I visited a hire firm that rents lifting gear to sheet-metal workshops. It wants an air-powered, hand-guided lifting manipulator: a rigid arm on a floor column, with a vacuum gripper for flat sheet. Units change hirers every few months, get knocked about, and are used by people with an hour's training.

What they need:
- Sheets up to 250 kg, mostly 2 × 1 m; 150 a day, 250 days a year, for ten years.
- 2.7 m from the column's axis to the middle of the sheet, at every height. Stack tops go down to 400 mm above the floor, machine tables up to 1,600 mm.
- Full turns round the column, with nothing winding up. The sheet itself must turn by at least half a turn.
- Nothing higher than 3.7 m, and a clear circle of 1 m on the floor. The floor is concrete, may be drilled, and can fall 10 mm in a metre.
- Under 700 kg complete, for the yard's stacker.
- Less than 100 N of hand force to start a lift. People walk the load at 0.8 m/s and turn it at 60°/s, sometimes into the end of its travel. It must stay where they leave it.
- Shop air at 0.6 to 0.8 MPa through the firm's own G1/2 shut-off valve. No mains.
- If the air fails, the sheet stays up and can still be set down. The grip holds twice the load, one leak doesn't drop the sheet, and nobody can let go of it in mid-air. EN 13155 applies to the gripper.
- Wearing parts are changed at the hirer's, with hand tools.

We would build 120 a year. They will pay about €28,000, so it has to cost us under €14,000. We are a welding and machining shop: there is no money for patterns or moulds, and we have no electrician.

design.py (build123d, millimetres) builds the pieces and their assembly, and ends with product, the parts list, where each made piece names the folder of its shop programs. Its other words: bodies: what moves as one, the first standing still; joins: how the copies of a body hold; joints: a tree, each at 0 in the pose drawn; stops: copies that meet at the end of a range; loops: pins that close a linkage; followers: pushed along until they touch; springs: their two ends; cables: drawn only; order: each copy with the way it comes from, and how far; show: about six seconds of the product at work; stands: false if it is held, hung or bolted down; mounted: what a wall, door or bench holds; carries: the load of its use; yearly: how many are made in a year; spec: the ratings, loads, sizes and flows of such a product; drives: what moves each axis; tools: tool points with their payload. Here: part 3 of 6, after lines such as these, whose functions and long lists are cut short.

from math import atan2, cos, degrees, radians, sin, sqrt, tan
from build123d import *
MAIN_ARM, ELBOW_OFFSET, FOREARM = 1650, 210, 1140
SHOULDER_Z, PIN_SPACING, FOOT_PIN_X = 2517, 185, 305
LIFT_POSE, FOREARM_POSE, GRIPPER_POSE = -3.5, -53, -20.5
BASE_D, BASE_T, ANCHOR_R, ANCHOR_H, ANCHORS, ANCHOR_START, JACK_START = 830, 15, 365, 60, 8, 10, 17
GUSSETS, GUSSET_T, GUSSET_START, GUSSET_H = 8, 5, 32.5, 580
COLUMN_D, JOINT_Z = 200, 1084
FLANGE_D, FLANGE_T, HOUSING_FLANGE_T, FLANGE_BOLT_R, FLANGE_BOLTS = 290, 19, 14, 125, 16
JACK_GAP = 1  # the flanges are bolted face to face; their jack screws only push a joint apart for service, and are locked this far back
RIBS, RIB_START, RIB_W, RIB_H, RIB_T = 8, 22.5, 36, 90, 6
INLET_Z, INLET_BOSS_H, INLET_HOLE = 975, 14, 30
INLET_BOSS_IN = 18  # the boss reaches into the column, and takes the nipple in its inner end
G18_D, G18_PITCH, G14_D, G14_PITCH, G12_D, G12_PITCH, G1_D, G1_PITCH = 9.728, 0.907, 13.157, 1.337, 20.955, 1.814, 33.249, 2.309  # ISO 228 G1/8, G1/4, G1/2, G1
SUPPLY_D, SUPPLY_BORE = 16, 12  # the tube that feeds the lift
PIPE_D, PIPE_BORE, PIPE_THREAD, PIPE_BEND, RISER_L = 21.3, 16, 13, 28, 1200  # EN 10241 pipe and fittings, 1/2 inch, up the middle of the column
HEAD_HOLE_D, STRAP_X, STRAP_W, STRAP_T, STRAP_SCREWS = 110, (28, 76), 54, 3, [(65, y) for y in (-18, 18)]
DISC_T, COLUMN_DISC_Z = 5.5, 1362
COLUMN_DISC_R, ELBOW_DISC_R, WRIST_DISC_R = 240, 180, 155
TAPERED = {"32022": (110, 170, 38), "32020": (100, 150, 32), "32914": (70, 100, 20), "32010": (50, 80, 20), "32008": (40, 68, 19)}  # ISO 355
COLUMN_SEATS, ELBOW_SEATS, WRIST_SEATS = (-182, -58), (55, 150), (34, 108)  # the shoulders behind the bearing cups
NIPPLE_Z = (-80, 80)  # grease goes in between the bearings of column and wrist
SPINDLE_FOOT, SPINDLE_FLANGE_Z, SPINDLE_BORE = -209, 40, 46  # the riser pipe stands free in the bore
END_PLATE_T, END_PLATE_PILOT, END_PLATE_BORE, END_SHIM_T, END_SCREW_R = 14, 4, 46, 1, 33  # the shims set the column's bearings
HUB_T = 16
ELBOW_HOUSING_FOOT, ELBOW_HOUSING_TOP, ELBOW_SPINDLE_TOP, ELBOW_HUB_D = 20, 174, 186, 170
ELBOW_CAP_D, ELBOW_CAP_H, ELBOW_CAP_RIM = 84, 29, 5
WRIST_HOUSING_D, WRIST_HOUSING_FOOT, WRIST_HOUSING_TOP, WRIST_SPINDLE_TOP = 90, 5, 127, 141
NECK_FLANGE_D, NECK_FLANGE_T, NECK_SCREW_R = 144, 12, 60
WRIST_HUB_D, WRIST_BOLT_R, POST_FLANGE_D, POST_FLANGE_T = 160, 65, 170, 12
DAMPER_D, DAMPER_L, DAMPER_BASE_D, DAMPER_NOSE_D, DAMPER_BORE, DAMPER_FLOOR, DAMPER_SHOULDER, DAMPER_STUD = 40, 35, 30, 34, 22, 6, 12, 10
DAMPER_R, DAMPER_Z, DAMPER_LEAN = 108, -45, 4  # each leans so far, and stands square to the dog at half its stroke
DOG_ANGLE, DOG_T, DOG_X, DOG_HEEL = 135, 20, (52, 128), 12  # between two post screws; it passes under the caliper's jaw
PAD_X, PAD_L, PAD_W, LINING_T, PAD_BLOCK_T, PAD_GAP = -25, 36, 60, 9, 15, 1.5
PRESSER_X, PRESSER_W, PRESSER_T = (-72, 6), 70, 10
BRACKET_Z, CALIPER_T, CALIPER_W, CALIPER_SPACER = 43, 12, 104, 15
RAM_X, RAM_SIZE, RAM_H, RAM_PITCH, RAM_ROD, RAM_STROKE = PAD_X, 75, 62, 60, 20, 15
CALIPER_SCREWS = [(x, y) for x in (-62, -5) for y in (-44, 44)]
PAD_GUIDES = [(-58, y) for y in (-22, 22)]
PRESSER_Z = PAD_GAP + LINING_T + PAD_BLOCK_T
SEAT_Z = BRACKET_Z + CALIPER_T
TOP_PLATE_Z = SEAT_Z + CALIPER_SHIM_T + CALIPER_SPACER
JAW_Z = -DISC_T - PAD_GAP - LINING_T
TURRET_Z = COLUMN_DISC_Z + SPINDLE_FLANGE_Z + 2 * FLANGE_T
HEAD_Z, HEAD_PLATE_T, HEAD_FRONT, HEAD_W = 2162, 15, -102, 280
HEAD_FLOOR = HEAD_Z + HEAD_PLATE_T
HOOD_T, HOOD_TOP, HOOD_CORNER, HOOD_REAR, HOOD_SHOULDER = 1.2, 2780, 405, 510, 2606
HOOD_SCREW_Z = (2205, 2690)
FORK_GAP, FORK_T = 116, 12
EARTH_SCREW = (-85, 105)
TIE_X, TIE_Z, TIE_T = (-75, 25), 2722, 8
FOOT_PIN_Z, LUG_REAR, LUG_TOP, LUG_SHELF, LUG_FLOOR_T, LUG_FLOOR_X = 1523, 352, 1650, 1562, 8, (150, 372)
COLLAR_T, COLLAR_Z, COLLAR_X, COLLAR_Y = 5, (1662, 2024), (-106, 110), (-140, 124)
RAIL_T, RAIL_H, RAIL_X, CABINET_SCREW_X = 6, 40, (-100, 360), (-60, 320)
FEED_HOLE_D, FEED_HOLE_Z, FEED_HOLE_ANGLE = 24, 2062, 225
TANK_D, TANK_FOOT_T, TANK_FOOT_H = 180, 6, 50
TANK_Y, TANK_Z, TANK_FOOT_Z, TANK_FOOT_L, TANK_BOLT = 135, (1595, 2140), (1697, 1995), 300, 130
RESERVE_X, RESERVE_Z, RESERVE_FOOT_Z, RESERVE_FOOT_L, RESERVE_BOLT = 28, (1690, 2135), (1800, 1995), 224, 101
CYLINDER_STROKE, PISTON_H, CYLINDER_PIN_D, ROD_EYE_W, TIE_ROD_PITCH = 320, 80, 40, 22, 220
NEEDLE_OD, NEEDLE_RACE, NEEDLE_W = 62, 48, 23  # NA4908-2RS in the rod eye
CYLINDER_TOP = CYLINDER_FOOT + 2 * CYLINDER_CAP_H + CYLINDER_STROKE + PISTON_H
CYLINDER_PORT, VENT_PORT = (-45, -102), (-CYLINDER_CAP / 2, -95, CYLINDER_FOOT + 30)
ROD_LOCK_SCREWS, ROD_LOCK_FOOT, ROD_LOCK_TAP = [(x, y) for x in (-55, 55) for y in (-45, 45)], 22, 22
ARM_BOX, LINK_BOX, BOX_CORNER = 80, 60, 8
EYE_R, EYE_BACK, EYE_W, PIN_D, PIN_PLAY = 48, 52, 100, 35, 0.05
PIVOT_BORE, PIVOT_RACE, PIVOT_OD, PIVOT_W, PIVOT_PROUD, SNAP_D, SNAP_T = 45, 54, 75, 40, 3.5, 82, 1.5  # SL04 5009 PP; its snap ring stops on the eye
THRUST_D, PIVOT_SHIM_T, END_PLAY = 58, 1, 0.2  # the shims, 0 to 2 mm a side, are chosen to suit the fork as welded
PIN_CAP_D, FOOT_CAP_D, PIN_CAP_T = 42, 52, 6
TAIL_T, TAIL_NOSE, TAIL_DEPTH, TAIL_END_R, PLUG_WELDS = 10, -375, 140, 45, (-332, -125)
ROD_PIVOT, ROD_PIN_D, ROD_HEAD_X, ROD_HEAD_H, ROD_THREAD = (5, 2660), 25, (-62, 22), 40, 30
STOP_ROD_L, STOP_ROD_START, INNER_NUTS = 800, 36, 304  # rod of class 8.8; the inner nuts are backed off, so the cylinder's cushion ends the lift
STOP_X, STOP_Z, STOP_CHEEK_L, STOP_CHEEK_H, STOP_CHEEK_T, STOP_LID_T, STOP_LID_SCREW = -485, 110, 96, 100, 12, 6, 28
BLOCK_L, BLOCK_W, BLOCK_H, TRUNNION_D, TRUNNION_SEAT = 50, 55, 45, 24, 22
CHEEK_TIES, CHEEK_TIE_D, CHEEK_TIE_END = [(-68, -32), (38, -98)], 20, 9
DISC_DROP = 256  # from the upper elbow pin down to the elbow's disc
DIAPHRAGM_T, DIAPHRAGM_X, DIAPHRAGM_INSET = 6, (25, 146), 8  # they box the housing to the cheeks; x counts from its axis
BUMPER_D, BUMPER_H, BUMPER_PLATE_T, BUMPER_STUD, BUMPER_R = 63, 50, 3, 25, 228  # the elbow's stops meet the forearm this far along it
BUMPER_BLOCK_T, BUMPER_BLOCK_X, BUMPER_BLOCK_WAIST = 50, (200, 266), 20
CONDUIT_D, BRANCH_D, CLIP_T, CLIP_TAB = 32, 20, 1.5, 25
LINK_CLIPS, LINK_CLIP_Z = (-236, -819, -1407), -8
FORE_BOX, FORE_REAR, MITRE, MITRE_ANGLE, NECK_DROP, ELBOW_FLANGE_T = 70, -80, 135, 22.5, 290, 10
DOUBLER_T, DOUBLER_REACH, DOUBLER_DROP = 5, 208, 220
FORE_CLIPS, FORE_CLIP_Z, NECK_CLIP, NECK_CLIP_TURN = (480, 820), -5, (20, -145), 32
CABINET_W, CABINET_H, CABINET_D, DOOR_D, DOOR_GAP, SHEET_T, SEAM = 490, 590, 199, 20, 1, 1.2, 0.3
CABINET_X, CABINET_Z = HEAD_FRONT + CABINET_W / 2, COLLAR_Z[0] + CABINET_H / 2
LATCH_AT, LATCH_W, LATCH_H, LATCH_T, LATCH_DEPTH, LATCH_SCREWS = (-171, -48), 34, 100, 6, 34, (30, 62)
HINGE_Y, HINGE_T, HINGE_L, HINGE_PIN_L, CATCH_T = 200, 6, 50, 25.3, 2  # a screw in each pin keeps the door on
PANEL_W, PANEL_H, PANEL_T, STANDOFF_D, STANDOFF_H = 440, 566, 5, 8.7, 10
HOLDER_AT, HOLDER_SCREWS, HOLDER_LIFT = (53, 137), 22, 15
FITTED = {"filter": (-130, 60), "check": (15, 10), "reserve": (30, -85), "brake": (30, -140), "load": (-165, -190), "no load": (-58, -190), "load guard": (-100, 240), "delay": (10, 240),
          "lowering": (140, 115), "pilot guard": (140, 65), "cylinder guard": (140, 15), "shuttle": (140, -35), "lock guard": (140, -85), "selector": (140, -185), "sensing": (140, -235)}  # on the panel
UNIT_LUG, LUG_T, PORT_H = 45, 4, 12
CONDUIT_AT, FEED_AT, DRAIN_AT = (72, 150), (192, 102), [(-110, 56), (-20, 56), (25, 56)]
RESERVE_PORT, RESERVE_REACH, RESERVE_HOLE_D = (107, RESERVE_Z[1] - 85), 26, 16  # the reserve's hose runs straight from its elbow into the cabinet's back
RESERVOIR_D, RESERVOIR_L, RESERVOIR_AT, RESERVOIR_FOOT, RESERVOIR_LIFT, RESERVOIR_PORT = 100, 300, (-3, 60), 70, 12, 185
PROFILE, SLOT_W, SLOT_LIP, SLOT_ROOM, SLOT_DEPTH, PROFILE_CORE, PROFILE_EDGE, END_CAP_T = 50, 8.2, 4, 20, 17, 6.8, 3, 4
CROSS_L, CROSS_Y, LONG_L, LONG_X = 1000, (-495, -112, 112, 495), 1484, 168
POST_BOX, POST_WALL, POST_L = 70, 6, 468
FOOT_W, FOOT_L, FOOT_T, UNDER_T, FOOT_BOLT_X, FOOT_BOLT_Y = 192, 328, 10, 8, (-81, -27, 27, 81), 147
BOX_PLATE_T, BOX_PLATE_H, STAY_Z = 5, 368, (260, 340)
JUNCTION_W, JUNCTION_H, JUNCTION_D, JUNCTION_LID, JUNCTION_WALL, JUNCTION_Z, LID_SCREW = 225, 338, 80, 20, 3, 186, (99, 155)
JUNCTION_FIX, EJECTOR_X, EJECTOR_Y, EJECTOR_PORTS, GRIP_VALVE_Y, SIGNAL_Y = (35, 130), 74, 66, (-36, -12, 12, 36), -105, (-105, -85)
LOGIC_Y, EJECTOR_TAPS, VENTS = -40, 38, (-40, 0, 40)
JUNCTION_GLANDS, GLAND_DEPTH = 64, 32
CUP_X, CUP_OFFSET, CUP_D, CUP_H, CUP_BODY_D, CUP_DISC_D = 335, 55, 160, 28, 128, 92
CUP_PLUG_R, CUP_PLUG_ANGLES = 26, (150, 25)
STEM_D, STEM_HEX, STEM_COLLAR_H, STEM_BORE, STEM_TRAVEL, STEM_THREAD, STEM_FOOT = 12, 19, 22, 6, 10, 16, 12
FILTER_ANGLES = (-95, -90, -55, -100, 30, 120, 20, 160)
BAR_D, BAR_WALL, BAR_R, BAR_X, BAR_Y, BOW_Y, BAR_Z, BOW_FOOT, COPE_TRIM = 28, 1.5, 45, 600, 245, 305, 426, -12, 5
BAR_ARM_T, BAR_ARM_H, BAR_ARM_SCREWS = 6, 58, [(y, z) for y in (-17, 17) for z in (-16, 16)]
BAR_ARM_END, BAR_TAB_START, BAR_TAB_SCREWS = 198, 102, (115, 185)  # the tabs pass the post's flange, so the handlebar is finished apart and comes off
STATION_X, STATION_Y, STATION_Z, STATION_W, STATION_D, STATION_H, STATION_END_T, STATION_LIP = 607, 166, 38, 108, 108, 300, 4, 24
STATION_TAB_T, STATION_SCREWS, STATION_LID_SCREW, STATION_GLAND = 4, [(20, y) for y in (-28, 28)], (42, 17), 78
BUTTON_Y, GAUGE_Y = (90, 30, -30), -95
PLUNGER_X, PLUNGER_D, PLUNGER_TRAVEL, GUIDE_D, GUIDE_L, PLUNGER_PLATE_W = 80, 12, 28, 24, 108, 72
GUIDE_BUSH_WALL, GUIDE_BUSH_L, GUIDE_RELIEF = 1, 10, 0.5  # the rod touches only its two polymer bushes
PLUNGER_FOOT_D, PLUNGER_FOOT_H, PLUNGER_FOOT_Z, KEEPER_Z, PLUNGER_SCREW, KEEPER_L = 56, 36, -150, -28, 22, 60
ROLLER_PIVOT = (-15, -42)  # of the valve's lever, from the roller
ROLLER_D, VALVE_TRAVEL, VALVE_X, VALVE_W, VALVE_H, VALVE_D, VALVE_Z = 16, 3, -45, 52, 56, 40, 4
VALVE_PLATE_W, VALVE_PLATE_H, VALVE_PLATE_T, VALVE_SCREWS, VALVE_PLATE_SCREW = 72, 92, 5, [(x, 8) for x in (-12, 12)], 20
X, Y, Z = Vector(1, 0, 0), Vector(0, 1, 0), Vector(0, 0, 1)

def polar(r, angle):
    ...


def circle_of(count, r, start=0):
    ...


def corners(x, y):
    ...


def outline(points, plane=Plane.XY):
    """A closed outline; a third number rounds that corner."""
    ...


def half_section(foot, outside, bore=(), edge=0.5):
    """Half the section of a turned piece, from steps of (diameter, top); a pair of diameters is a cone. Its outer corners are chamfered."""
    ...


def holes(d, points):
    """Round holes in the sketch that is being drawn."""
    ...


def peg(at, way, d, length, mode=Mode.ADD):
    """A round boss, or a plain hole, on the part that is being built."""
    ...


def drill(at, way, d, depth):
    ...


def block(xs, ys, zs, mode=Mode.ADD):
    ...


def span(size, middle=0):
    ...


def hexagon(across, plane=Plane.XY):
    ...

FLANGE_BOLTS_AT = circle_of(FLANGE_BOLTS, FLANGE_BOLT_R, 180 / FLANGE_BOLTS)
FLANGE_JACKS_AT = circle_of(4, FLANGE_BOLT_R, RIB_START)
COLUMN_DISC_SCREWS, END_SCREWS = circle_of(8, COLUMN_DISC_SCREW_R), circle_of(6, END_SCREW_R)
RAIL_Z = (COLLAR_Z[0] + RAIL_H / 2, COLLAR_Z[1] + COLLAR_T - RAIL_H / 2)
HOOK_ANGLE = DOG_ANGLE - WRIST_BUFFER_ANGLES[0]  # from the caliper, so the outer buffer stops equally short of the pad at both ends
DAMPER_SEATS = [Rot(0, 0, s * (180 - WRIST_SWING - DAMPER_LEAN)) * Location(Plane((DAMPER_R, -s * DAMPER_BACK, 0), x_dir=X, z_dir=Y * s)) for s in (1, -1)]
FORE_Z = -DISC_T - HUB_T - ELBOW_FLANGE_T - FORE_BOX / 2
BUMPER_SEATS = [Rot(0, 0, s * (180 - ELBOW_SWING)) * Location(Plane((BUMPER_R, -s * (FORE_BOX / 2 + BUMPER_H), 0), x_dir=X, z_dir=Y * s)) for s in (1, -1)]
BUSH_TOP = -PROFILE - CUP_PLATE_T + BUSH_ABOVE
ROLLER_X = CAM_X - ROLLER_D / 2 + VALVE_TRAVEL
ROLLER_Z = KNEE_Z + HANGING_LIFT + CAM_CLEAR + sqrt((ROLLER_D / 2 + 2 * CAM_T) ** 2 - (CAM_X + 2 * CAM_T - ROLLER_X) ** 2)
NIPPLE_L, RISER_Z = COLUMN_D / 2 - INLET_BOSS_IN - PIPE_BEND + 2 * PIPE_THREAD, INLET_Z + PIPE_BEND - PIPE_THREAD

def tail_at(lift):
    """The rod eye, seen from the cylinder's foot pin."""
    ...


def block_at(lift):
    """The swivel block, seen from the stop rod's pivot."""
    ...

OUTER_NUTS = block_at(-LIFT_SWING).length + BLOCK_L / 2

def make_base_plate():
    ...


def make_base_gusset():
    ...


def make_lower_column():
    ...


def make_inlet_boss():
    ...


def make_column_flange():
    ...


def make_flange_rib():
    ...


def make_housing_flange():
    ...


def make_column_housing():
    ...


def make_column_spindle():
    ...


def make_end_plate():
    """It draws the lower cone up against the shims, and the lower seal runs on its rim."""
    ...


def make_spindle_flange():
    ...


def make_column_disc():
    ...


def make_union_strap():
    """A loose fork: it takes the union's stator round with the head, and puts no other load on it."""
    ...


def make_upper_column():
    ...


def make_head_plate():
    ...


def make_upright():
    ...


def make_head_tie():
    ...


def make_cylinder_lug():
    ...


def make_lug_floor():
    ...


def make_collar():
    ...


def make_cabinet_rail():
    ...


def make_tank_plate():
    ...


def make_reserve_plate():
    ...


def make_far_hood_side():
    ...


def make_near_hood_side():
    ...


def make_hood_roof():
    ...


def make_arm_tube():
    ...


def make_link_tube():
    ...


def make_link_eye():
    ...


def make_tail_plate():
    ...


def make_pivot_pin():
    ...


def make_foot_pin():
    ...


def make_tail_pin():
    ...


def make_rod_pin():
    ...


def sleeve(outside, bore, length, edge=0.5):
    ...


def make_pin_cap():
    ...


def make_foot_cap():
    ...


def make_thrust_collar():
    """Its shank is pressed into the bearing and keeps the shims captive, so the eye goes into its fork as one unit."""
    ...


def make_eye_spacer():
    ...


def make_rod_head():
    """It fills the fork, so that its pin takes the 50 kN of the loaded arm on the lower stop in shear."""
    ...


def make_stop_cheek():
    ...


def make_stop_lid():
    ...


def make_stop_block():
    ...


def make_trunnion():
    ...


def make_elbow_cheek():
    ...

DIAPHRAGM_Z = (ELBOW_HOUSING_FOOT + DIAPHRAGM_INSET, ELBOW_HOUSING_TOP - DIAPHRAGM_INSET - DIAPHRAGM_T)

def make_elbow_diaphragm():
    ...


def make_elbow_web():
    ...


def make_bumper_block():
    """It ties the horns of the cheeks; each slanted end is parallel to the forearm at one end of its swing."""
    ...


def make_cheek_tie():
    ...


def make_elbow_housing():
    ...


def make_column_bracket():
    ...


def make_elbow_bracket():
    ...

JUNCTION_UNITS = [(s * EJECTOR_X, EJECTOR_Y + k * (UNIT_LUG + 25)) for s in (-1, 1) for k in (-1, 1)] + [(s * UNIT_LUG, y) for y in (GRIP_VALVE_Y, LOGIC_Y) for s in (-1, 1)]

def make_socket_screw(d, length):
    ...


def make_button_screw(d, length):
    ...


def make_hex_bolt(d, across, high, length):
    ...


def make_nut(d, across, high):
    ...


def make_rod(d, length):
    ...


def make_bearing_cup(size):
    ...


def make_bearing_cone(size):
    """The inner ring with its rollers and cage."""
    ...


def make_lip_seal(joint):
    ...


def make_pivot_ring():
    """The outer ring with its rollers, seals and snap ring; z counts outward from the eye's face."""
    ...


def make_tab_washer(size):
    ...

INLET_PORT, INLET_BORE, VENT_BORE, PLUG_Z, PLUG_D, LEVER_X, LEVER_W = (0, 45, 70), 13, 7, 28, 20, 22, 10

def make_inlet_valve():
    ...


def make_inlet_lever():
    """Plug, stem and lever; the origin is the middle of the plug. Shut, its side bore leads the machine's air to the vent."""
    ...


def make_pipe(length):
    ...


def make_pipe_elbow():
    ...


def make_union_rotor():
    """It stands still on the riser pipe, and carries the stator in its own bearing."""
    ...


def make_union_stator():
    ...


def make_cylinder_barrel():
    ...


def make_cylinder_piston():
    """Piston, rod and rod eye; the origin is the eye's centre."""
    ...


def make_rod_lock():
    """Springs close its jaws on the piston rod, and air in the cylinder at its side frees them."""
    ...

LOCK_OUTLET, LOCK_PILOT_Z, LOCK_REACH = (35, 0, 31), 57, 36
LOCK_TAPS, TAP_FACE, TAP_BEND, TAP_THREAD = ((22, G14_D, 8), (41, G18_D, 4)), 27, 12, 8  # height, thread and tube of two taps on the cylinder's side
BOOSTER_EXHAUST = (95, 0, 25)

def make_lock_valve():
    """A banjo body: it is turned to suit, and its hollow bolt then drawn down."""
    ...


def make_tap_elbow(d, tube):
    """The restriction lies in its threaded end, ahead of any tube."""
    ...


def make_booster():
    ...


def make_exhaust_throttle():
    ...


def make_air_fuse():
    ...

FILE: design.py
def make_damper_screw():
    """Its shoulder seats on the steel, so the damper's floor is not crushed."""
    with BuildPart() as screw:
        revolve(half_section(-DAMPER_STUD, [(8, 0), (DAMPER_SHOULDER, DAMPER_FLOOR), (18, DAMPER_FLOOR + 7)]), Axis.Z)
        extrude(hexagon(6, Plane.XY.offset(DAMPER_FLOOR + 7)), 5, dir=-Z, mode=Mode.SUBTRACT)
    return screw.part


def make_bumper():
    with BuildPart() as bumper:
        revolve(outline([(0, BUMPER_PLATE_T), (BUMPER_D / 2, BUMPER_PLATE_T), (BUMPER_D / 2 - 2, BUMPER_H, 8), (0, BUMPER_H)], Plane.XZ), Axis.Z)
    return bumper.part


def make_bumper_plate():
    with BuildPart() as plate:
        revolve(half_section(-BUMPER_STUD, [(10, 0), (BUMPER_D, BUMPER_PLATE_T)]), Axis.Z)
    return plate.part


def air_tank(ends, feet, foot_length, bolt):
    """An upright air receiver with dished ends; its feet lie on its +x side."""
    r, (low, high), dish = TANK_D / 2, ends, 52
    with BuildPart() as tank:
        revolve(outline([(0, low), (35, low), (r, low + 14, 42), (r, high - 14, 42), (35, high), (0, high)], Plane.XZ), Axis.Z)
        for z in (low + dish + 14, high - dish - 14):
            with Locations((0, 0, z)):
                Torus(r - 1, 2.5)
        for z in feet:
            block((r - 2, r - 2 + TANK_FOOT_T), span(foot_length), span(TANK_FOOT_H, z))
            for y in (-bolt, bolt):
                drill((r - 2, y, z), X, 7, TANK_FOOT_T)
        peg((0, 0, low + 1), -Z, 22, 14)
        revolve(outline([(0, low + 3), (35, low + 3), (r - 3, low + 17, 39), (r - 3, high - 17, 39), (35, high - 3), (0, high - 3)], Plane.XZ), Axis.Z, mode=Mode.SUBTRACT)
    return tank.part


TANK_PORTS = (1948, 1847, 1736)


def make_tank():
    with BuildPart() as tank:
        add(air_tank(TANK_Z, TANK_FOOT_Z, TANK_FOOT_L, TANK_BOLT))
        for z in TANK_PORTS:
            peg((2 - TANK_D / 2, 0, z), -X, 26, 12)
        drill((-TANK_D / 2 - 10, 0, TANK_PORTS[0]), X, G14_D, 16)
    return tank.part


def make_reserve_tank():
    with BuildPart() as tank:
        add(air_tank(RESERVE_Z, RESERVE_FOOT_Z, RESERVE_FOOT_L, RESERVE_BOLT))
        peg((0, TANK_D / 2 - 2, RESERVE_PORT[1]), Y, 20, RESERVE_PORT[0] + 12 - TANK_D / 2)
        peg((0, *RESERVE_PORT), X, 16, RESERVE_REACH)
        drill((0, 0, RESERVE_Z[0] - 13), Z, G14_D, 13)
    return tank.part


def make_dump_cock():
    with BuildPart() as cock:
        revolve(half_section(-10, [(G14_D, 0), (20, 32), (12, 40)], edge=1), Axis.Z)
        peg((0, 0, 18), X, 10, 18)
        block((18, 22), span(8), (2, 34))
    return cock.part


def make_relief_valve():
    with BuildPart() as valve:
        revolve(half_section(-10, [(G14_D, 0), (22, 26)], edge=1), Axis.Z)
        peg((0, 0, 16), Vector(-1, 0, 2), 17, 48)
    return valve.part


def make_reservoir():
    r, half = RESERVOIR_D / 2, RESERVOIR_L / 2
    with BuildPart() as vessel:
        revolve(outline([(-half, 0), (half, 0), (half, r, 35), (-half, r, 35)]), Axis.X)
        for s in (-1, 1):
            peg((s * (half - 2), 0, 0), X * s, 18, 46)
            peg((s * RESERVOIR_PORT, 0, 0), -Y, 14, 26)
            block(span(20, s * RESERVOIR_FOOT), (-r - RESERVOIR_LIFT, -35), span(60))
            drill((s * RESERVOIR_FOOT, -r - RESERVOIR_LIFT, 0), Y, 6, 11)
        revolve(outline([(2 - half, 0), (half - 2, 0), (half - 2, r - 2, 33), (2 - half, r - 2, 33)]), Axis.X, mode=Mode.SUBTRACT)
    return vessel.part


def make_gland(thread, conduit):
    with BuildPart() as gland:
        revolve(half_section(-13, [(thread, 0), (thread + 7, 8), (conduit + 6, 14), (thread + 6, 44)], [(conduit + 1, 44)]), Axis.Z)
    return gland.part


def make_grommet(hole, bore, length):
    with BuildPart() as grommet:
        revolve(half_section(-length, [(hole + 0.4, 0), (hole + 6, 2)], [(bore, 2)], 0.4), Axis.Z)
    return grommet.part


def make_tube_holder():
    with BuildPart() as holder:
        block(span(14), span(HOLDER_SCREWS + 12), (0, HOLDER_LIFT + 6))
        drill((0, -HOLDER_SCREWS, HOLDER_LIFT), Y, 7, 2 * HOLDER_SCREWS)
        for y in span(HOLDER_SCREWS):
            drill((0, y, 0), Z, 4, 10)
    return holder.part


def make_clip(conduit):
    """A P-clip: the origin is its screw, and the ring lies toward -x."""
    r = conduit / 2 + 0.5
    with BuildPart() as clip:
        with BuildSketch(Plane.XZ):
            with Locations((-CLIP_TAB, r + CLIP_T)):
                Circle(r + CLIP_T)
            with Locations((-CLIP_TAB, 0)):
                Rectangle(CLIP_TAB + 7, CLIP_T, align=Align.MIN)
            holes(2 * r, [(-CLIP_TAB, r + CLIP_T)])
        extrude(amount=7, both=True)
        drill((0, 0, 0), Z, 4.5, CLIP_T)
    return clip.part


BAR_CLIP_DROP = (BAR_D + BRANCH_D) / 2 + 3


def make_bar_clip():
    with BuildPart() as clip:
        with BuildSketch(Plane.YZ):
            Circle(BAR_D / 2 + 1)
            with Locations((0, -BAR_CLIP_DROP)):
                Circle(BRANCH_D / 2 + 2.5)
            holes(BAR_D, [(0, 0)])
            holes(BRANCH_D + 1, [(0, -BAR_CLIP_DROP)])
        extrude(amount=6, both=True)
        peg((0, -BRANCH_D / 2 - 1, -BAR_CLIP_DROP), -Y, 11, 8)
    return clip.part


def make_hinge_half(pin):
    s = 1 if pin else -1
    with BuildPart() as half:
        block((-HINGE_T, 0), sorted((s * 6.5, s * 19)), span(HINGE_L))
        block((-HINGE_T, 0), sorted((0, s * 7)), sorted((0, -s * HINGE_L / 2)))
        peg((0, 0, 0), Z * -s, 11, HINGE_L / 2)
        if pin:
            peg((0, 0, 0), Z, 6, HINGE_PIN_L)
            drill((0, 0, HINGE_PIN_L), -Z, 4, 9)
        else:
            drill((0, 0, 0), Z, 6.1, HINGE_L / 2)
    return half.part


def make_latch_housing():
    with BuildPart() as latch:
        with BuildSketch():
            with Locations((0, LATCH_H / 2 - 20)):
                RectangleRounded(LATCH_W, LATCH_H, 4)
        extrude(amount=LATCH_T)
        peg((0, 0, 0), -Z, 22, LATCH_DEPTH - 4)
        drill((0, 0, LATCH_T), -Z, 12.1, 2 * LATCH_DEPTH)
        for y in LATCH_SCREWS:
            drill((0, y, 0), Z, 4, LATCH_T - 0.6)
        drill((0, 19, LATCH_T), -Z, 6, 2)
    return latch.part


def make_latch_spindle():
    with BuildPart() as spindle:
        revolve(half_section(-LATCH_DEPTH, [(16, 4 - LATCH_DEPTH), (12, LATCH_T), (22, LATCH_T + 4)]), Axis.Z)
        drill((0, 0, -LATCH_DEPTH), Z, 5, 12)
    return spindle.part


def make_latch_tongue():
    with BuildPart() as tongue:
        with BuildSketch():
            with Locations((-15, 0)):
                SlotOverall(50, 19)
            holes(5.5, [(0, 0)])
        extrude(amount=-3)
    return tongue.part


# Valves: width, height and depth of the body, and the place and largest tube of each push-in port on its face
VALVES = {"filter": (70, 70, 70, [(-22, -22, SUPPLY_D), (22, -22, SUPPLY_D), (25, 25, 4)]),
          "check": (72, 100, 36, [*[(x, -36, 6) for x in (-24, 0, 24)], (-20, 32, SUPPLY_D), (-20, -5, 12), (20, -5, 10), (20, 32, SUPPLY_D)]),
          "reserve": (72, 56, 36, [*[(x, 14, 10) for x in (-24, 0, 24)], *[(x, -14, 6) for x in (-14, 14)]]), "relay": (64, 26, 30, [(x, 0, 6) for x in (-20, 0, 20)]),
          "regulator": (50, 60, 50, [(-15, -20, 6), (15, -20, 6)]), "pilot": (72, 34, 30, [(x, 0, 8) for x in (-26, -9, 9, 26)]),
          "selector": (72, 48, 30, [*[(x, -12, 6) for x in (-24, 0, 24)], *[(x, 12, 4) for x in (-12, 12)]]),
          "logic": (72, 48, 30, [(x, -12, 8) for x in (-26, -9, 9)] + [(x, 12, 8) for x in (-27, -11, 11, 27)])}
WHISTLE_AT = (36, 14, 20)  # on the logic block's right side
LOGIC_SOCKETS, LOGIC_SIDE, SOCKET_Z = (-22, 0, 22), (-14, 14), 13  # multi-tube sockets on its upper side, and two ports on its left


def make_valve(kind):
    w, h, d, ports = VALVES[kind]
    with BuildPart() as valve:
        with BuildSketch():
            RectangleRounded(w, h, 4)
        extrude(amount=d)
        block(span(2 * UNIT_LUG + 14), span(20), (0, LUG_T))
        for x in (-UNIT_LUG, UNIT_LUG):
            drill((x, 0, 0), Z, 5.5, LUG_T)
        for x, y, tube in ports:
            peg((x, y, d), Z, tube + 6, PORT_H)
        if kind in ("filter", "regulator"):
            peg((0, h / 2, d / 2), Y, w - 12, 35)
            peg((0, h / 2, d / 2), Y, w - 24, 62)
            peg((0, 10, d), Z, 38, 20)
        if kind == "logic":
            for x in LOGIC_SOCKETS:
                peg((x, h / 2, SOCKET_Z), Y, 19, PORT_H)
            for y in LOGIC_SIDE:
                peg((-w / 2, y, d - 8), -X, 9, PORT_H)
            drill(WHISTLE_AT, -X, G18_D, 10)
        if kind == "filter":
            peg((0, -h / 2, d / 2), -Y, 56, 110)
    return valve.part


def make_whistle():
    with BuildPart() as whistle:
        revolve(half_section(-8, [(G18_D, 0), (14, 8), (16, 48)]), Axis.Z)
        block((3, 8), span(16), (16, 22), Mode.SUBTRACT)
    return whistle.part


def make_ejector():
    with BuildPart() as ejector:
        block(span(36), span(116), (0, 44))
        block(span(20), span(2 * UNIT_LUG + 66), (0, LUG_T))
        for y in span(2 * UNIT_LUG + 50):
            drill((0, y, 0), Z, 5.5, LUG_T)
        for y in EJECTOR_PORTS:
            peg((18, y, 27), X, 13, PORT_H)
        peg((0, 0, 44), Z, 24, 26)
        peg((-18, 0, 27), -X, 13, PORT_H)
        for y in span(2 * EJECTOR_TAPS):
            peg((0, y, 44), Z, 9, PORT_H)
    return ejector.part


def make_junction_box():
    """Bought plain and drilled at assembly; it is drawn and listed as drilled."""
    w, h = JUNCTION_W / 2, JUNCTION_H / 2
    with BuildPart() as box:
        with BuildSketch():
            RectangleRounded(JUNCTION_W, JUNCTION_H, 14)
        extrude(amount=JUNCTION_D)
        with BuildSketch(Plane.XY.offset(JUNCTION_WALL)):
            RectangleRounded(JUNCTION_W - 2 * JUNCTION_WALL, JUNCTION_H - 2 * JUNCTION_WALL, 11)
            holes(26, corners(*LID_SCREW))
        extrude(amount=JUNCTION_D, mode=Mode.SUBTRACT)
        for x, y in corners(*LID_SCREW):
            drill((x, y, JUNCTION_D), -Z, 6, 16)
        for x, y in corners(*JUNCTION_FIX) + JUNCTION_UNITS:
            drill((x, y, 0), Z, 5.5, JUNCTION_WALL)
        for x, d in ((-JUNCTION_GLANDS, 25.5), (0, 40.5), (JUNCTION_GLANDS, 25.5)):
            drill((x, h, GLAND_DEPTH), -Y, d, JUNCTION_WALL)
        for x in VENTS:
            drill((x, -h, GLAND_DEPTH), Y, 12, JUNCTION_WALL)
        for s in (-1, 1):
            for y in [EJECTOR_Y + p for p in EJECTOR_PORTS] + list(SIGNAL_Y) * (s < 0):
                drill((s * w, y, JUNCTION_WALL + 27), X * -s, 7, JUNCTION_WALL)
    return box.part


def make_junction_lid():
    with BuildPart() as lid:
        with BuildSketch():
            RectangleRounded(JUNCTION_W, JUNCTION_H, 14)
        extrude(amount=JUNCTION_LID)
        chamfer(lid.edges().group_by(Axis.Z)[-1], 3)
        with BuildSketch():
            RectangleRounded(JUNCTION_W - 2 * JUNCTION_WALL, JUNCTION_H - 2 * JUNCTION_WALL, 11)
            holes(38, corners(*LID_SCREW))
        extrude(amount=JUNCTION_LID - 5, mode=Mode.SUBTRACT)
        for x, y in corners(*LID_SCREW):
            drill((x, y, JUNCTION_LID), -Z, 32, 6)
            drill((x, y, 0), Z, 6.6, JUNCTION_LID)
    return lid.part


def make_lid_screw():
    with BuildPart() as screw:
        revolve(half_section(-26, [(6, 0), (21, 5)], edge=1), Axis.Z)
        for a in (45, 135):
            with Locations(Location((0, 0, 5), a)):
                Box(11, 1.8, 5, mode=Mode.SUBTRACT)
    return screw.part


def make_end_cap():
    with BuildPart() as cap:
        with BuildSketch():
            RectangleRounded(PROFILE, PROFILE, PROFILE_EDGE)
        extrude(amount=END_CAP_T)
        peg((0, 0, 0), -Z, PROFILE_CORE + 0.1, 12)
    return cap.part


def make_slot_nut():
    with BuildPart() as nut:
        block(span(18), span(SLOT_ROOM - 1), (-SLOT_LIP - 4.8, -SLOT_LIP))
        block(span(18), span(SLOT_W - 0.3), (-SLOT_LIP, -1))
        drill((0, 0, 0), -Z, 6, 10)
    return nut.part


def make_clamp_lever():
    rise = Vector(*polar(1, 14)).rotate(Axis.X, 90)
    with BuildPart() as lever:
        revolve(half_section(-70, [(8, 0), (16, 14), (20, 44), (11, 48)], edge=1), Axis.Z)
        for along, w, h in ((0, 16, 17), (60, 12, 11), (84, 14, 12)):
            with BuildSketch(Plane(Vector(0, 0, 32) + rise * along, x_dir=Y, z_dir=rise)):
                RectangleRounded(w, h, 4)
        loft(ruled=True)
    return lever.part


def make_cup():
    r, body, disc = CUP_D / 2, CUP_BODY_D / 2, CUP_DISC_D / 2
    with BuildPart() as cup:
        revolve(outline([(disc, -1), (body, -1, 8), (body, -15), (r, 1 - CUP_H), (r - 2, -CUP_H), (body - 7, -19), (10, -16), (10, -13), (disc, -13)], Plane.XZ), Axis.Z)
    return cup.part


def make_cup_disc():
    with BuildPart() as disc:
        revolve(half_section(-13, [(CUP_DISC_D, 0)], [(STEM_D, 0)], 0), Axis.Z)
        peg((CUP_PLUG_R, 0, 0), Z, 14, 4)  # the plug of its second port
        extrude(hexagon(5, Plane((CUP_PLUG_R, 0, 4))), 3, dir=-Z, mode=Mode.SUBTRACT)
    return disc.part


FILTER_Z, FILTER_L = 24, 72


def make_cup_filter():
    with BuildPart() as elbow:
        revolve(half_section(0, [(18, 14), (15, 33), (12, 38)]), Axis.Z)
        peg((0, 0, FILTER_Z), X, 12, FILTER_L)
        peg((24, 0, FILTER_Z), X, 19, 38)
        drill((0, 0, 0), Z, STEM_D, 12)
        drill((0, 0, 0), Z, 4, FILTER_Z + 3)
        drill((0, 0, FILTER_Z), X, 4, FILTER_L)
    return elbow.part


def panel_unit(front, ports, sunk=None):
    """A button or gauge for a 22 mm hole, with its push-in ports behind; sunk is the diameter and depth of its face."""
    with BuildPart() as body:
        revolve(half_section(-36, [(20, -14), (22, 0), *front]), Axis.Z)
        if sunk:
            drill((0, 0, front[-1][1]), -Z, *sunk)
        for x in ports:
            peg((x, 0, -36), -Z, 8, 10)
    return body.part


def make_push_button():
    """Its face lies sunk in a guard ring, so that a hip or a sleeve can't press it."""
    return panel_unit([(34, 14)], span(10), (26, 6))


def make_stop_button():
    return panel_unit([(29, 8), (20, 16), (40, 26)], span(10))


def make_vacuum_gauge():
    return panel_unit([(46, 20)], [0], (41, 2))


def make_guide_bush(rod, length):
    return sleeve(rod + 2 * GUIDE_BUSH_WALL + 0.08, rod + 0.1, length, 0.3)


def make_roller_valve():
    low, deep = VALVE_Z - VALVE_H / 2, CUP_OFFSET - PROFILE / 2 - VALVE_PLATE_T
    with BuildPart() as valve:
        block(span(VALVE_W), span(VALVE_H, VALVE_Z), (0, VALVE_D))
        block(span(VALVE_W), (low, low + 7), (0, 5), Mode.SUBTRACT)
        peg((VALVE_W / 2, VALVE_Z, deep), X, 22, 14)
        block((VALVE_W / 2, ROLLER_X + ROLLER_PIVOT[0] + 5 - VALVE_X), span(10, ROLLER_Z + ROLLER_PIVOT[1]), (deep - 14, deep - 8.5))  # the lever's bracket
        for y, s in ((low + VALVE_H, 1), (low, -1)):
            peg((-6, y, 20), Y * s, 15, 17)
            peg((-6, y + s * 10, 20), -X, 11, 22)
        for x, y in VALVE_SCREWS:
            drill((x, VALVE_Z + y, 0), Z, 5.5, VALVE_D)
        drill((0, low + 8, VALVE_D), -Z, 4, 6)  # its exhaust
        drill((8, VALVE_Z, deep), X, 8.1, 40)
        drill((8 - VALVE_TRAVEL, VALVE_Z, deep), X, 12, 4 + VALVE_TRAVEL)
    return valve.part


def make_valve_stem():
    """Spool, lever and roller; the origin is the roller's centre."""
    back, spool, pivot = VALVE_X + 8 - ROLLER_X, VALVE_Z - ROLLER_Z, Vector(ROLLER_PIVOT)
    with BuildPart() as stem:
        Cylinder(ROLLER_D / 2, 12)
        with BuildSketch():
            SlotCenterPoint(pivot / 2, (0, 0), 8)
        extrude(amount=8, both=True)
        peg((back, spool, 0), X, 8, pivot.X * spool / pivot.Y - back)
        peg((back, spool, 0), X, 11, 4)
    return stem.part


def make_grease_nipple():
    with BuildPart() as nipple:  # DIN 71412 M6 x 1
        revolve(half_section(-5.5, [(6, 0), (8, 3), (4, 5), (6.5, 9)]), Axis.Z)
    return nipple.part


# ---- Where things stand
def at(origin, z=Z, x=None):
    """A place: the piece's origin, and the ways its z and x point."""
    return Location(Plane(origin, x_dir=x or (Y if abs(Vector(z).X) > 0.9 else X), z_dir=z))


def pattern(frame, points, z, way=Z):
    return [frame * at((x, y, z), way) for x, y in points]


def pair(frame, gap, thick, x=0, z=0):
    """The near and the far one of two upright plates."""
    return [frame * at((x, y, z), -Y) for y in (-gap / 2, gap / 2 + thick)]


def ends(frame, y):
    """The two ends of a pin, looking outward."""
    return [frame * at((0, s * y, 0), Y * s) for s in (-1, 1)]


def turn(angle):
    return Rot(0, 0, angle)


def tilt_of(v):
    return degrees(atan2(v.X, v.Z))


FLOOR = Location()
COLUMN = Pos(0, 0, COLUMN_DISC_Z)
ARM = Pos(0, 0, SHOULDER_Z) * Rot(0, LIFT_POSE, 0)
LINK = Pos(0, 0, -PIN_SPACING) * ARM
CHEEKS = Pos((ARM * Pos(-MAIN_ARM, 0, 0)).position)
ELBOW = CHEEKS * Pos(-ELBOW_OFFSET, 0, -DISC_DROP) * turn(180)
BETWEEN_CHEEKS = Pos(ELBOW.position)
BUMPERS = [BETWEEN_CHEEKS * Pos(0, 0, FORE_Z) * seat for seat in BUMPER_SEATS]
ELBOW_HUB = BETWEEN_CHEEKS * turn(FOREARM_POSE)
FORE = ELBOW_HUB * Pos(0, 0, FORE_Z)
NECK = FORE * Pos(FOREARM, 0, 0)
WRIST = NECK * Pos(0, 0, -NECK_DROP - NECK_FLANGE_T - WRIST_HOUSING_TOP) * turn(180)
WRIST_HUB = Pos(WRIST.position) * turn(GRIPPER_POSE)
HOOK, DOG = WRIST * turn(HOOK_ANGLE), WRIST_HUB * turn(DOG_ANGLE)
DAMPERS = [HOOK * Pos(0, 0, DAMPER_Z) * seat for seat in DAMPER_SEATS]
GRIP = WRIST_HUB * Pos(0, 0, -DISC_T - HUB_T - POST_FLANGE_T - POST_L - FOOT_T)
PIVOTS = [ARM, LINK, ARM * Pos(-MAIN_ARM, 0, 0) * Rot(0, 180, 0), LINK * Pos(-MAIN_ARM, 0, 0) * Rot(0, 180, 0)]
BARREL = Pos(FOOT_PIN_X, 0, FOOT_PIN_Z) * Rot(0, tilt_of(tail_at(LIFT_POSE)), 0)
ROD_EYE = BARREL * Pos(0, 0, tail_at(LIFT_POSE).length)
LOCK = BARREL * Pos(*CYLINDER_PORT, CYLINDER_TOP)
BOOSTER, FUSE = LOCK * Pos(LOCK_OUTLET), BARREL * at(VENT_PORT, -X, -Y - Z)
ROD_LOCK, TAPS = BARREL * Pos(0, 0, CYLINDER_TOP), [LOCK * at((-TAP_FACE, 0, z), -X, -Y) for z, _, _ in LOCK_TAPS]
STOP_ROD = Pos(ROD_PIVOT[0], 0, ROD_PIVOT[1]) * Rot(0, tilt_of(block_at(LIFT_POSE)) + 90, 0)
STOP_BLOCK = STOP_ROD * Pos(-block_at(LIFT_POSE).length, 0, 0)
STOP_SEAT = ARM * Pos(STOP_X, 0, ARM_BOX / 2)
CALIPERS = [COLUMN * turn(180) * Pos(COLUMN_DISC_R, 0, 0), ELBOW * Pos(ELBOW_DISC_R, 0, 0), WRIST * Pos(WRIST_DISC_R, 0, 0)]
RAMS = [c * Pos(RAM_X, 0, TOP_PLATE_Z + CALIPER_T) * turn(a) for c, a in zip(CALIPERS, (0, 0, 180))]
LININGS = [c * at((PAD_X, 0, z), v) for c in CALIPERS for z, v in ((JAW_Z, Z), (PAD_GAP + LINING_T, -Z))]
SLEEVES = [p for c in CALIPERS for p in pattern(c, CALIPER_SCREWS, SEAT_Z)]
PAD_SLEEVES = [p for c in CALIPERS for p in pattern(c, PAD_GUIDES, PRESSER_Z + PRESSER_T)]
NIPPLES = [ELBOW * Pos(0, 0, ELBOW_HOUSING_TOP + ELBOW_CAP_H), COLUMN * at((0, COLUMN_D / 2, NIPPLE_Z[0]), Y), WRIST * at((0, -WRIST_HOUSING_D / 2, NIPPLE_Z[1]), -Y)]
TANK = Pos(COLLAR_X[0] - COLLAR_T - TANK_FOOT_T + 2 - TANK_D / 2, TANK_Y, 0)
RESERVE = Pos(RESERVE_X, COLLAR_Y[1] + COLLAR_T + TANK_FOOT_T - 2 + TANK_D / 2, 0) * turn(-90)
INLET = at((-COLUMN_D / 2, 0, INLET_Z), -X, Z)
UNION, FEED = Pos(0, 0, RISER_Z + RISER_L - PIPE_THREAD), Pos(0, 0, FEED_HOLE_Z) * turn(FEED_HOLE_ANGLE)
PLUG = INLET * Pos(0, 0, INLET_BOSS_H + PLUG_Z)
CABINET = at((CABINET_X, COLLAR_Y[0] - RAIL_T, CABINET_Z), -Y)
DOOR_Z = CABINET_D + DOOR_GAP + DOOR_D
LATCH = CABINET * Pos(*LATCH_AT, DOOR_Z)
HINGES = [CABINET * at((CABINET_W / 2 + HINGE_T, y, CABINET_D + DOOR_GAP / 2), Y, X) for y in (-HINGE_Y, HINGE_Y)]
HOLDER = CABINET * at((SHEET_T - CABINET_W / 2, *HOLDER_AT), X, -Z)
PANEL = CABINET * Pos(0, 0, STANDOFF_H + PANEL_T)
UNITS = {name: PANEL * Pos(x, y, 0) for name, (x, y) in FITTED.items()}
RESERVOIR = CABINET * Pos(RESERVOIR_AT[0], CABINET_H / 2 + RESERVOIR_LIFT + RESERVOIR_D / 2, RESERVOIR_AT[1])
JUNCTION = GRIP * at((0, -FOOT_L / 2 - BOX_PLATE_T, JUNCTION_Z), -Y)
EJECTORS = [JUNCTION * Pos(s * EJECTOR_X, EJECTOR_Y, JUNCTION_WALL) * turn(90 - s * 90) for s in (-1, 1)]
UNITS["grip"], UNITS["logic"] = pattern(JUNCTION, [(0, GRIP_VALVE_Y), (0, LOGIC_Y)], JUNCTION_WALL)
CROSSINGS = [GRIP * Pos(x, y, 0) for y in CROSS_Y for x in (-LONG_X, LONG_X)]
PROFILES = [GRIP * at((0, y, -PROFILE / 2), X) for y in CROSS_Y] + [GRIP * at((x, 0, PROFILE / 2), Y) for x in (-LONG_X, LONG_X)]
CUP_SEATS = [(x, y) for y in CROSS_Y for x in (-CUP_X, CUP_X)]
CLAMPS = [GRIP * Pos(x, y, 0) * turn(180 * (y > 0)) for x, y in CUP_SEATS]
STEMS = [Pos((c * Pos(0, -CUP_OFFSET, 0)).position) * turn(GRIPPER_POSE) for c in CLAMPS]
FILTERS = [s * Pos(0, 0, BUSH_TOP + 6) * turn(a) for s, a in zip(STEMS, FILTER_ANGLES)]
SIDES = [GRIP * turn(a) for a in (180, 0)]
BAR_TABS = [side * at((POST_BOX / 2 + BAR_ARM_T * (1.5 - s / 2), 0, BAR_Z), X * s, Y * s) for side in SIDES for s in (-1, 1)]
BAR_TAB_BOLTS = [side * at((POST_BOX / 2 + 2 * BAR_ARM_T, s * y, BAR_Z), X) for side in SIDES for s in (-1, 1) for y in BAR_TAB_SCREWS]
STATIONS = [side * at((STATION_X, y, STATION_Z + STATION_H / 2), -X, -Y) for side in SIDES for y in (-STATION_Y, STATION_Y)]
STATION_ENDS = [[s * at((0, k * STATION_H / 2, 0), Y * -k, Z) for s in STATIONS] for k in (1, -1)]
PLUNGER = GRIP * Pos(PLUNGER_X, CROSS_Y[0] - CUP_OFFSET, 0)
VALVE = GRIP * at((VALVE_X, CROSS_Y[0] - PROFILE / 2, 0), -Y)
ROLLER = GRIP * at((ROLLER_X, CROSS_Y[0] - CUP_OFFSET, ROLLER_Z), -Y)
SLOT_NUTS = [VALVE * Pos(x, -PROFILE / 2, 0) for x in span(2 * VALVE_PLATE_SCREW)] + [PLUNGER * at((x, CUP_OFFSET, -PROFILE), -Z) for x in span(2 * PLUNGER_SCREW)]

CLIPS = ([LINK * at((x, -LINK_BOX / 2, LINK_CLIP_Z + CLIP_TAB), -Y, Z) for x in LINK_CLIPS] + [FORE * at((x, FORE_BOX / 2, FORE_CLIP_Z + CLIP_TAB), Y, Z) for x in FORE_CLIPS]
         + [NECK * at((NECK_CLIP[0], FORE_BOX / 2 + DOUBLER_T, NECK_CLIP[1]), Y, X) * turn(-NECK_CLIP_TURN)])
# Conduit glands, each with the thickness of its wall
BIG_GLANDS = [(CABINET * at((CONDUIT_AT[0], CABINET_H / 2, CONDUIT_AT[1]), Y), SHEET_T), (JUNCTION * at((0, JUNCTION_H / 2, GLAND_DEPTH), Y), JUNCTION_WALL)]
GLANDS = ([(CABINET * at((-CABINET_W / 2, *FEED_AT), -X), SHEET_T)] + [(CABINET * at((x, -CABINET_H / 2, z), -Y), SHEET_T) for x, z in DRAIN_AT]
          + [(JUNCTION * at((x, JUNCTION_H / 2, GLAND_DEPTH), Y), JUNCTION_WALL) for x in span(2 * JUNCTION_GLANDS)]
          + [(top * at((STATION_GLAND, 0, 0), -Z), STATION_END_T) for top in STATION_ENDS[0]])
# From the top, the front stations have Grip, Load and Release, and the rear ones Stop, Brake and Release; below is the gauge of one vacuum circuit
PANEL_HOLES = [s * at((0, y, 0), -Z) for s in STATIONS for y in (*BUTTON_Y, GAUGE_Y)]
STOP_BUTTONS, GAUGES = PANEL_HOLES[::12], PANEL_HOLES[3::4]
BUTTONS = [p for k, p in enumerate(PANEL_HOLES) if k % 12 and k % 4 < 3]


def behind(place, wall):
    return place * at((0, 0, -wall), -Z)


def rings(frame, seats):
    """The lower and the upper bearing of a swivel, back to back."""
    return frame * at((0, 0, seats[0]), -Z), frame * Pos(0, 0, seats[1])


COLUMN_RINGS, ELBOW_RINGS, WRIST_RINGS = rings(COLUMN, COLUMN_SEATS), rings(ELBOW_HUB, ELBOW_SEATS), rings(WRIST_HUB, WRIST_SEATS)
END_PLATE, ELBOW_LOCK, WRIST_LOCK = [r * Pos(0, 0, TAPERED[size][2]) for r, size in ((COLUMN_RINGS[0], "32020"), (ELBOW_RINGS[1], "32010"), (WRIST_RINGS[1], "32008"))]


def many(piece, places):
    return [place * piece for place in places]


if __name__ == "__main__":
    fork, hub = FORK_GAP / 2 + FORK_T, -DISC_T - HUB_T
    assembly = Compound(children=[
        FLOOR * make_base_plate(),  # Base plate-1
        Pos(0, 0, BASE_T) * make_lower_column(),  # Lower column-1
        *many(make_base_gusset(), [turn(GUSSET_START + 360 * k / GUSSETS) * at((COLUMN_D / 2, GUSSET_T / 2, BASE_T), -Y) for k in range(GUSSETS)]),  # Base gusset
        *many(make_column_flange(), [Pos(0, 0, JOINT_Z - FLANGE_T), at((0, 0, TURRET_Z), -Z)]),  # Column flange
        *many(make_flange_rib(), [turn(RIB_START + 360 * k / RIBS) * at((COLUMN_D / 2, RIB_T / 2, JOINT_Z - FLANGE_T), -Y) for k in range(RIBS)]),  # Flange rib
        *many(make_rod(16, ANCHOR_H), pattern(FLOOR, circle_of(ANCHORS, ANCHOR_R, ANCHOR_START), ANCHOR_H)),  # Anchor
        *many(sleeve(30, 17, 3, 0), pattern(FLOOR, circle_of(ANCHORS, ANCHOR_R, ANCHOR_START), BASE_T)),  # Anchor washer
        *many(make_nut(16, 24, 14.8), pattern(FLOOR, circle_of(ANCHORS, ANCHOR_R, ANCHOR_START), BASE_T + 3)),  # Anchor nut
        *many(make_socket_screw(16, 50), pattern(FLOOR, circle_of(ANCHORS, ANCHOR_R, JACK_START), 50)),  # Base jack screw
        INLET * make_inlet_boss(),  # Inlet boss-1
        INLET * Pos(0, 0, INLET_BOSS_H) * make_inlet_valve(),  # Inlet valve-1
        PLUG * make_inlet_lever(),  # Inlet lever-1
        INLET * at((0, 0, PIPE_THREAD - INLET_BOSS_IN), -Z) * make_pipe(NIPPLE_L),  # Inlet nipple-1
        Pos(0, 0, INLET_Z) * make_pipe_elbow(),  # Inlet elbow-1
        Pos(0, 0, RISER_Z) * make_pipe(RISER_L),  # Riser pipe-1
        COLUMN * make_column_housing(),  # Column housing-1
        Pos(0, 0, JOINT_Z) * make_housing_flange(),  # Housing flange-1
        *many(make_hex_bolt(12, 18, 7.5, 45), pattern(FLOOR, FLANGE_BOLTS_AT, JOINT_Z + HOUSING_FLANGE_T)),  # Flange bolt
        *many(make_socket_screw(10, 50), pattern(FLOOR, FLANGE_JACKS_AT, JOINT_Z + JACK_GAP + 50)),  # Flange jack screw
        *many(make_nut(10, 16, 8.4), pattern(FLOOR, FLANGE_JACKS_AT, JOINT_Z + HOUSING_FLANGE_T)),  # Flange jack nut
        COLUMN * Pos(0, 0, -DISC_T) * make_column_disc(),  # Column disc-1
        *many(make_socket_screw(6, 16), pattern(COLUMN, COLUMN_DISC_SCREWS, 0)),  # Column disc screw
        COLUMN_RINGS[0] * make_bearing_cup("32020"),  # Lower column cup-1
        COLUMN_RINGS[0] * make_bearing_cone("32020"),  # Lower column cone-1
        COLUMN_RINGS[1] * make_bearing_cup("32022"),  # Upper column cup-1
        COLUMN_RINGS[1] * make_bearing_cone("32022"),  # Upper column cone-1
        COLUMN * at((0, 0, -DISC_T), -Z) * make_lip_seal("column"),  # Column seal-1
        END_PLATE * Pos(0, 0, -END_PLATE_PILOT - END_SHIM_T) * sleeve(99.8, 80, END_SHIM_T, 0),  # End shim-1
        END_PLATE * make_end_plate(),  # End plate-1
        *many(make_socket_screw(10, 40), pattern(END_PLATE, END_SCREWS, END_PLATE_T)),  # End screw
        END_PLATE * at((0, 0, END_PLATE_T), -Z) * make_lip_seal("lower column"),  # Lower column seal-1
        UNION * make_union_rotor(),  # Union rotor-1
        UNION * make_union_stator(),  # Union stator-1
        Pos(0, 0, HEAD_FLOOR) * make_union_strap(),  # Union strap-1
        *many(make_socket_screw(6, 12), pattern(FLOOR, STRAP_SCREWS, HEAD_FLOOR + STRAP_T)),  # Strap screw
        COLUMN * make_column_spindle(),  # Column spindle-1
        COLUMN * Pos(0, 0, SPINDLE_FLANGE_Z) * make_spindle_flange(),  # Spindle flange-1
        COLUMN * turn(180) * Pos(0, 0, BRACKET_Z) * make_column_bracket(),  # Column bracket-1
        *many(make_socket_screw(12, 40), pattern(COLUMN, FLANGE_BOLTS_AT, SPINDLE_FLANGE_Z, -Z)),  # Turret screw
        Pos(0, 0, TURRET_Z) * make_upper_column(),  # Upper column-1
        Pos(0, 0, HEAD_Z) * make_head_plate(),  # Head plate-1
        at((*EARTH_SCREW, HEAD_Z), -Z) * make_socket_screw(12, 12),  # Earth screw-1
        *many(make_upright(), pair(FLOOR, FORK_GAP, FORK_T, z=HEAD_FLOOR)),  # Upright
        Pos(sum(TIE_X) / 2, 0, TIE_Z) * make_head_tie(),  # Head tie-1
        *many(make_cylinder_lug(), pair(FLOOR, FORK_GAP, FORK_T, z=TURRET_Z)),  # Cylinder lug
        Pos(sum(LUG_FLOOR_X) / 2, 0, TURRET_Z) * make_lug_floor(),  # Lug floor-1
        *many(make_collar(), [Pos(0, 0, z) for z in COLLAR_Z]),  # Collar
        *many(make_cabinet_rail(), [at((0, COLLAR_Y[0], z), -Y) for z in RAIL_Z]),  # Cabinet rail
        at((COLLAR_X[0] - COLLAR_T, TANK_Y, COLLAR_Z[0]), X) * make_tank_plate(),  # Tank plate-1
        at((RESERVE_X, COLLAR_Y[1] + COLLAR_T, COLLAR_Z[0]), -Y) * make_reserve_plate(),  # Reserve plate-1
        at((0, HEAD_W / 2, HEAD_FLOOR), -Y) * make_far_hood_side(),  # Far hood side-1
        at((0, -HEAD_W / 2, HEAD_FLOOR), Y) * make_near_hood_side(),  # Near hood side-1
        at((0, 0, HOOD_TOP), -Z) * make_hood_roof(),  # Hood roof-1
        *many(make_button_screw(6, 12), [at((HEAD_FRONT, y, z), -X) for z in HOOD_SCREW_Z for y in span(FORK_GAP + FORK_T)]),  # Hood screw
        TANK * make_tank(),  # Tank-1
        TANK * at((-TANK_D / 2 - 10, 0, TANK_PORTS[0]), -X, Z) * make_relief_valve(),  # Relief valve-1
        RESERVE * make_reserve_tank(),  # Reserve tank-1
        RESERVE * at((0, 0, RESERVE_Z[0] - 13), -Z, -X) * make_dump_cock(),  # Dump cock-1
        *many(make_socket_screw(6, 12), [t * at((TANK_D / 2 - 2, y, z), -X) for t, bolt, feet in ((TANK, TANK_BOLT, TANK_FOOT_Z), (RESERVE, RESERVE_BOLT, RESERVE_FOOT_Z)) for y in (-bolt, bolt) for z in feet]),  # Tank screw
        ARM * make_arm_tube(),  # Arm tube-1
        LINK * make_link_tube(),  # Link tube-1
        *many(make_link_eye(), [p * at((0, EYE_W / 2, 0), -Y) for p in PIVOTS]),  # Link eye
        *many(make_tail_plate(), pair(ARM, ARM_BOX, TAIL_T)),  # Tail plate
        *many(make_pivot_ring(), [e for p in PIVOTS for e in ends(p, EYE_W / 2)]),  # Pivot ring
        *many(sleeve(PIVOT_RACE, PIVOT_BORE, PIVOT_W), [e for p in PIVOTS for e in ends(p, EYE_W / 2 + PIVOT_PROUD - PIVOT_W)]),  # Pivot race
        *many(sleeve(55, PIVOT_BORE + 0.1, PIVOT_SHIM_T, 0), [e for p in PIVOTS for e in ends(p, EYE_W / 2 + PIVOT_PROUD)]),  # Pivot shim
        *many(make_thrust_collar(), [e for p in PIVOTS for e in ends(p, EYE_W / 2 + PIVOT_PROUD + PIVOT_SHIM_T)]),  # Thrust collar
        *many(make_pivot_pin(), [p * at((0, 0, 0), Y) for p in PIVOTS]),  # Pivot pin
        *many(make_pin_cap(), [e for p in PIVOTS + [STOP_ROD] for e in ends(p, fork)]),  # Pin cap
        *many(make_foot_cap(), ends(BARREL, fork) + ends(ROD_EYE, ARM_BOX / 2 + TAIL_T)),  # Foot cap
        *many(make_socket_screw(10, 25), [e for p in PIVOTS + [STOP_ROD, BARREL] for e in ends(p, fork + PIN_CAP_T)] + ends(ROD_EYE, ARM_BOX / 2 + TAIL_T + PIN_CAP_T)),  # Cap screw
        BARREL * make_cylinder_barrel(),  # Cylinder barrel-1
        ROD_EYE * make_cylinder_piston(),  # Cylinder piston-1
        ROD_LOCK * make_rod_lock(),  # Rod lock-1
        *many(make_socket_screw(12, 40), pattern(ROD_LOCK, ROD_LOCK_SCREWS, ROD_LOCK_FOOT)),  # Rod lock screw
        LOCK * make_lock_valve(),  # Lock valve-1
        TAPS[0] * make_tap_elbow(*LOCK_TAPS[0][1:]),  # Tap throttle-1
        TAPS[1] * make_tap_elbow(*LOCK_TAPS[1][1:]),  # Tap orifice-1
        BOOSTER * make_booster(),  # Booster-1
        BOOSTER * at(BOOSTER_EXHAUST, X) * make_exhaust_throttle(),  # Exhaust throttle-1
        FUSE * make_air_fuse(),  # Air fuse-1
        ROD_EYE * at((0, 0.5 - NEEDLE_W / 2, 0), Y) * sleeve(NEEDLE_OD, NEEDLE_RACE + 0.04, NEEDLE_W - 1),  # Needle ring-1
        ROD_EYE * at((0, -NEEDLE_W / 2, 0), Y) * sleeve(NEEDLE_RACE, CYLINDER_PIN_D, NEEDLE_W),  # Needle race-1
        BARREL * at((0, 0, 0), Y) * make_foot_pin(),  # Foot pin-1
        ROD_EYE * at((0, 0, 0), Y) * make_tail_pin(),  # Tail pin-1
        *many(make_eye_spacer(), ends(ROD_EYE, NEEDLE_W / 2)),  # Eye spacer
        *many(make_stop_cheek(), pair(STOP_SEAT, ARM_BOX - 2 * STOP_CHEEK_T, STOP_CHEEK_T)),  # Stop cheek
        STOP_SEAT * Pos(0, 0, STOP_CHEEK_H) * make_stop_lid(),  # Stop lid-1
        *many(make_socket_screw(5, 16), pattern(STOP_SEAT, corners(STOP_LID_SCREW, (ARM_BOX - STOP_CHEEK_T) / 2), STOP_CHEEK_H + STOP_LID_T)),  # Stop lid screw
        STOP_BLOCK * make_stop_block(),  # Stop block-1
        *many(make_trunnion(), ends(STOP_BLOCK, BLOCK_W / 2)),  # Trunnion
        STOP_ROD * make_rod_head(),  # Rod head-1
        STOP_ROD * at((-STOP_ROD_START, 0, 0), X) * make_rod(20, STOP_ROD_L),  # Stop rod-1
        *many(make_nut(20, 30, 18), [STOP_ROD * at((-x, 0, 0), -X) for x in (-ROD_HEAD_X[0], INNER_NUTS, INNER_NUTS + 18, OUTER_NUTS, OUTER_NUTS + 18)]),  # Stop nut
        STOP_ROD * at((0, 0, 0), Y) * make_rod_pin(),  # Rod pin-1
        *many(make_elbow_cheek(), pair(CHEEKS, FORK_GAP, FORK_T)),  # Elbow cheek
        *many(make_cheek_tie(), [CHEEKS * at((x, 0, z), Y) for x, z in CHEEK_TIES]),  # Cheek tie
        ELBOW * make_elbow_housing(),  # Elbow housing-1
        *many(make_elbow_diaphragm(), [BETWEEN_CHEEKS * Pos(0, 0, z) for z in DIAPHRAGM_Z]),  # Elbow diaphragm
        BETWEEN_CHEEKS * at((DIAPHRAGM_X[1] - 2 * DIAPHRAGM_T, 0, DIAPHRAGM_Z[0] + DIAPHRAGM_T), X) * make_elbow_web(),  # Elbow web-1
        BETWEEN_CHEEKS * Pos(0, 0, FORE_Z - BUMPER_BLOCK_T / 2) * make_bumper_block(),  # Bumper block-1
        *many(make_bumper(), BUMPERS),  # Bumper
        *many(make_bumper_plate(), BUMPERS),  # Bumper plate
        ELBOW * Pos(0, 0, BRACKET_Z) * make_elbow_bracket(),  # Elbow bracket-1
        ELBOW_RINGS[0] * make_bearing_cup("32914"),  # Lower elbow cup-1
        ELBOW_RINGS[0] * make_bearing_cone("32914"),  # Lower elbow cone-1
        ELBOW_RINGS[1] * make_bearing_cup("32010"),  # Upper elbow cup-1
        ELBOW_RINGS[1] * make_bearing_cone("32010"),  # Upper elbow cone-1
        ELBOW * Pos(0, 0, ELBOW_HOUSING_FOOT) * make_lip_seal("elbow"),  # Elbow seal-1
        ELBOW_LOCK * make_tab_washer("10"),  # Elbow tab washer-1
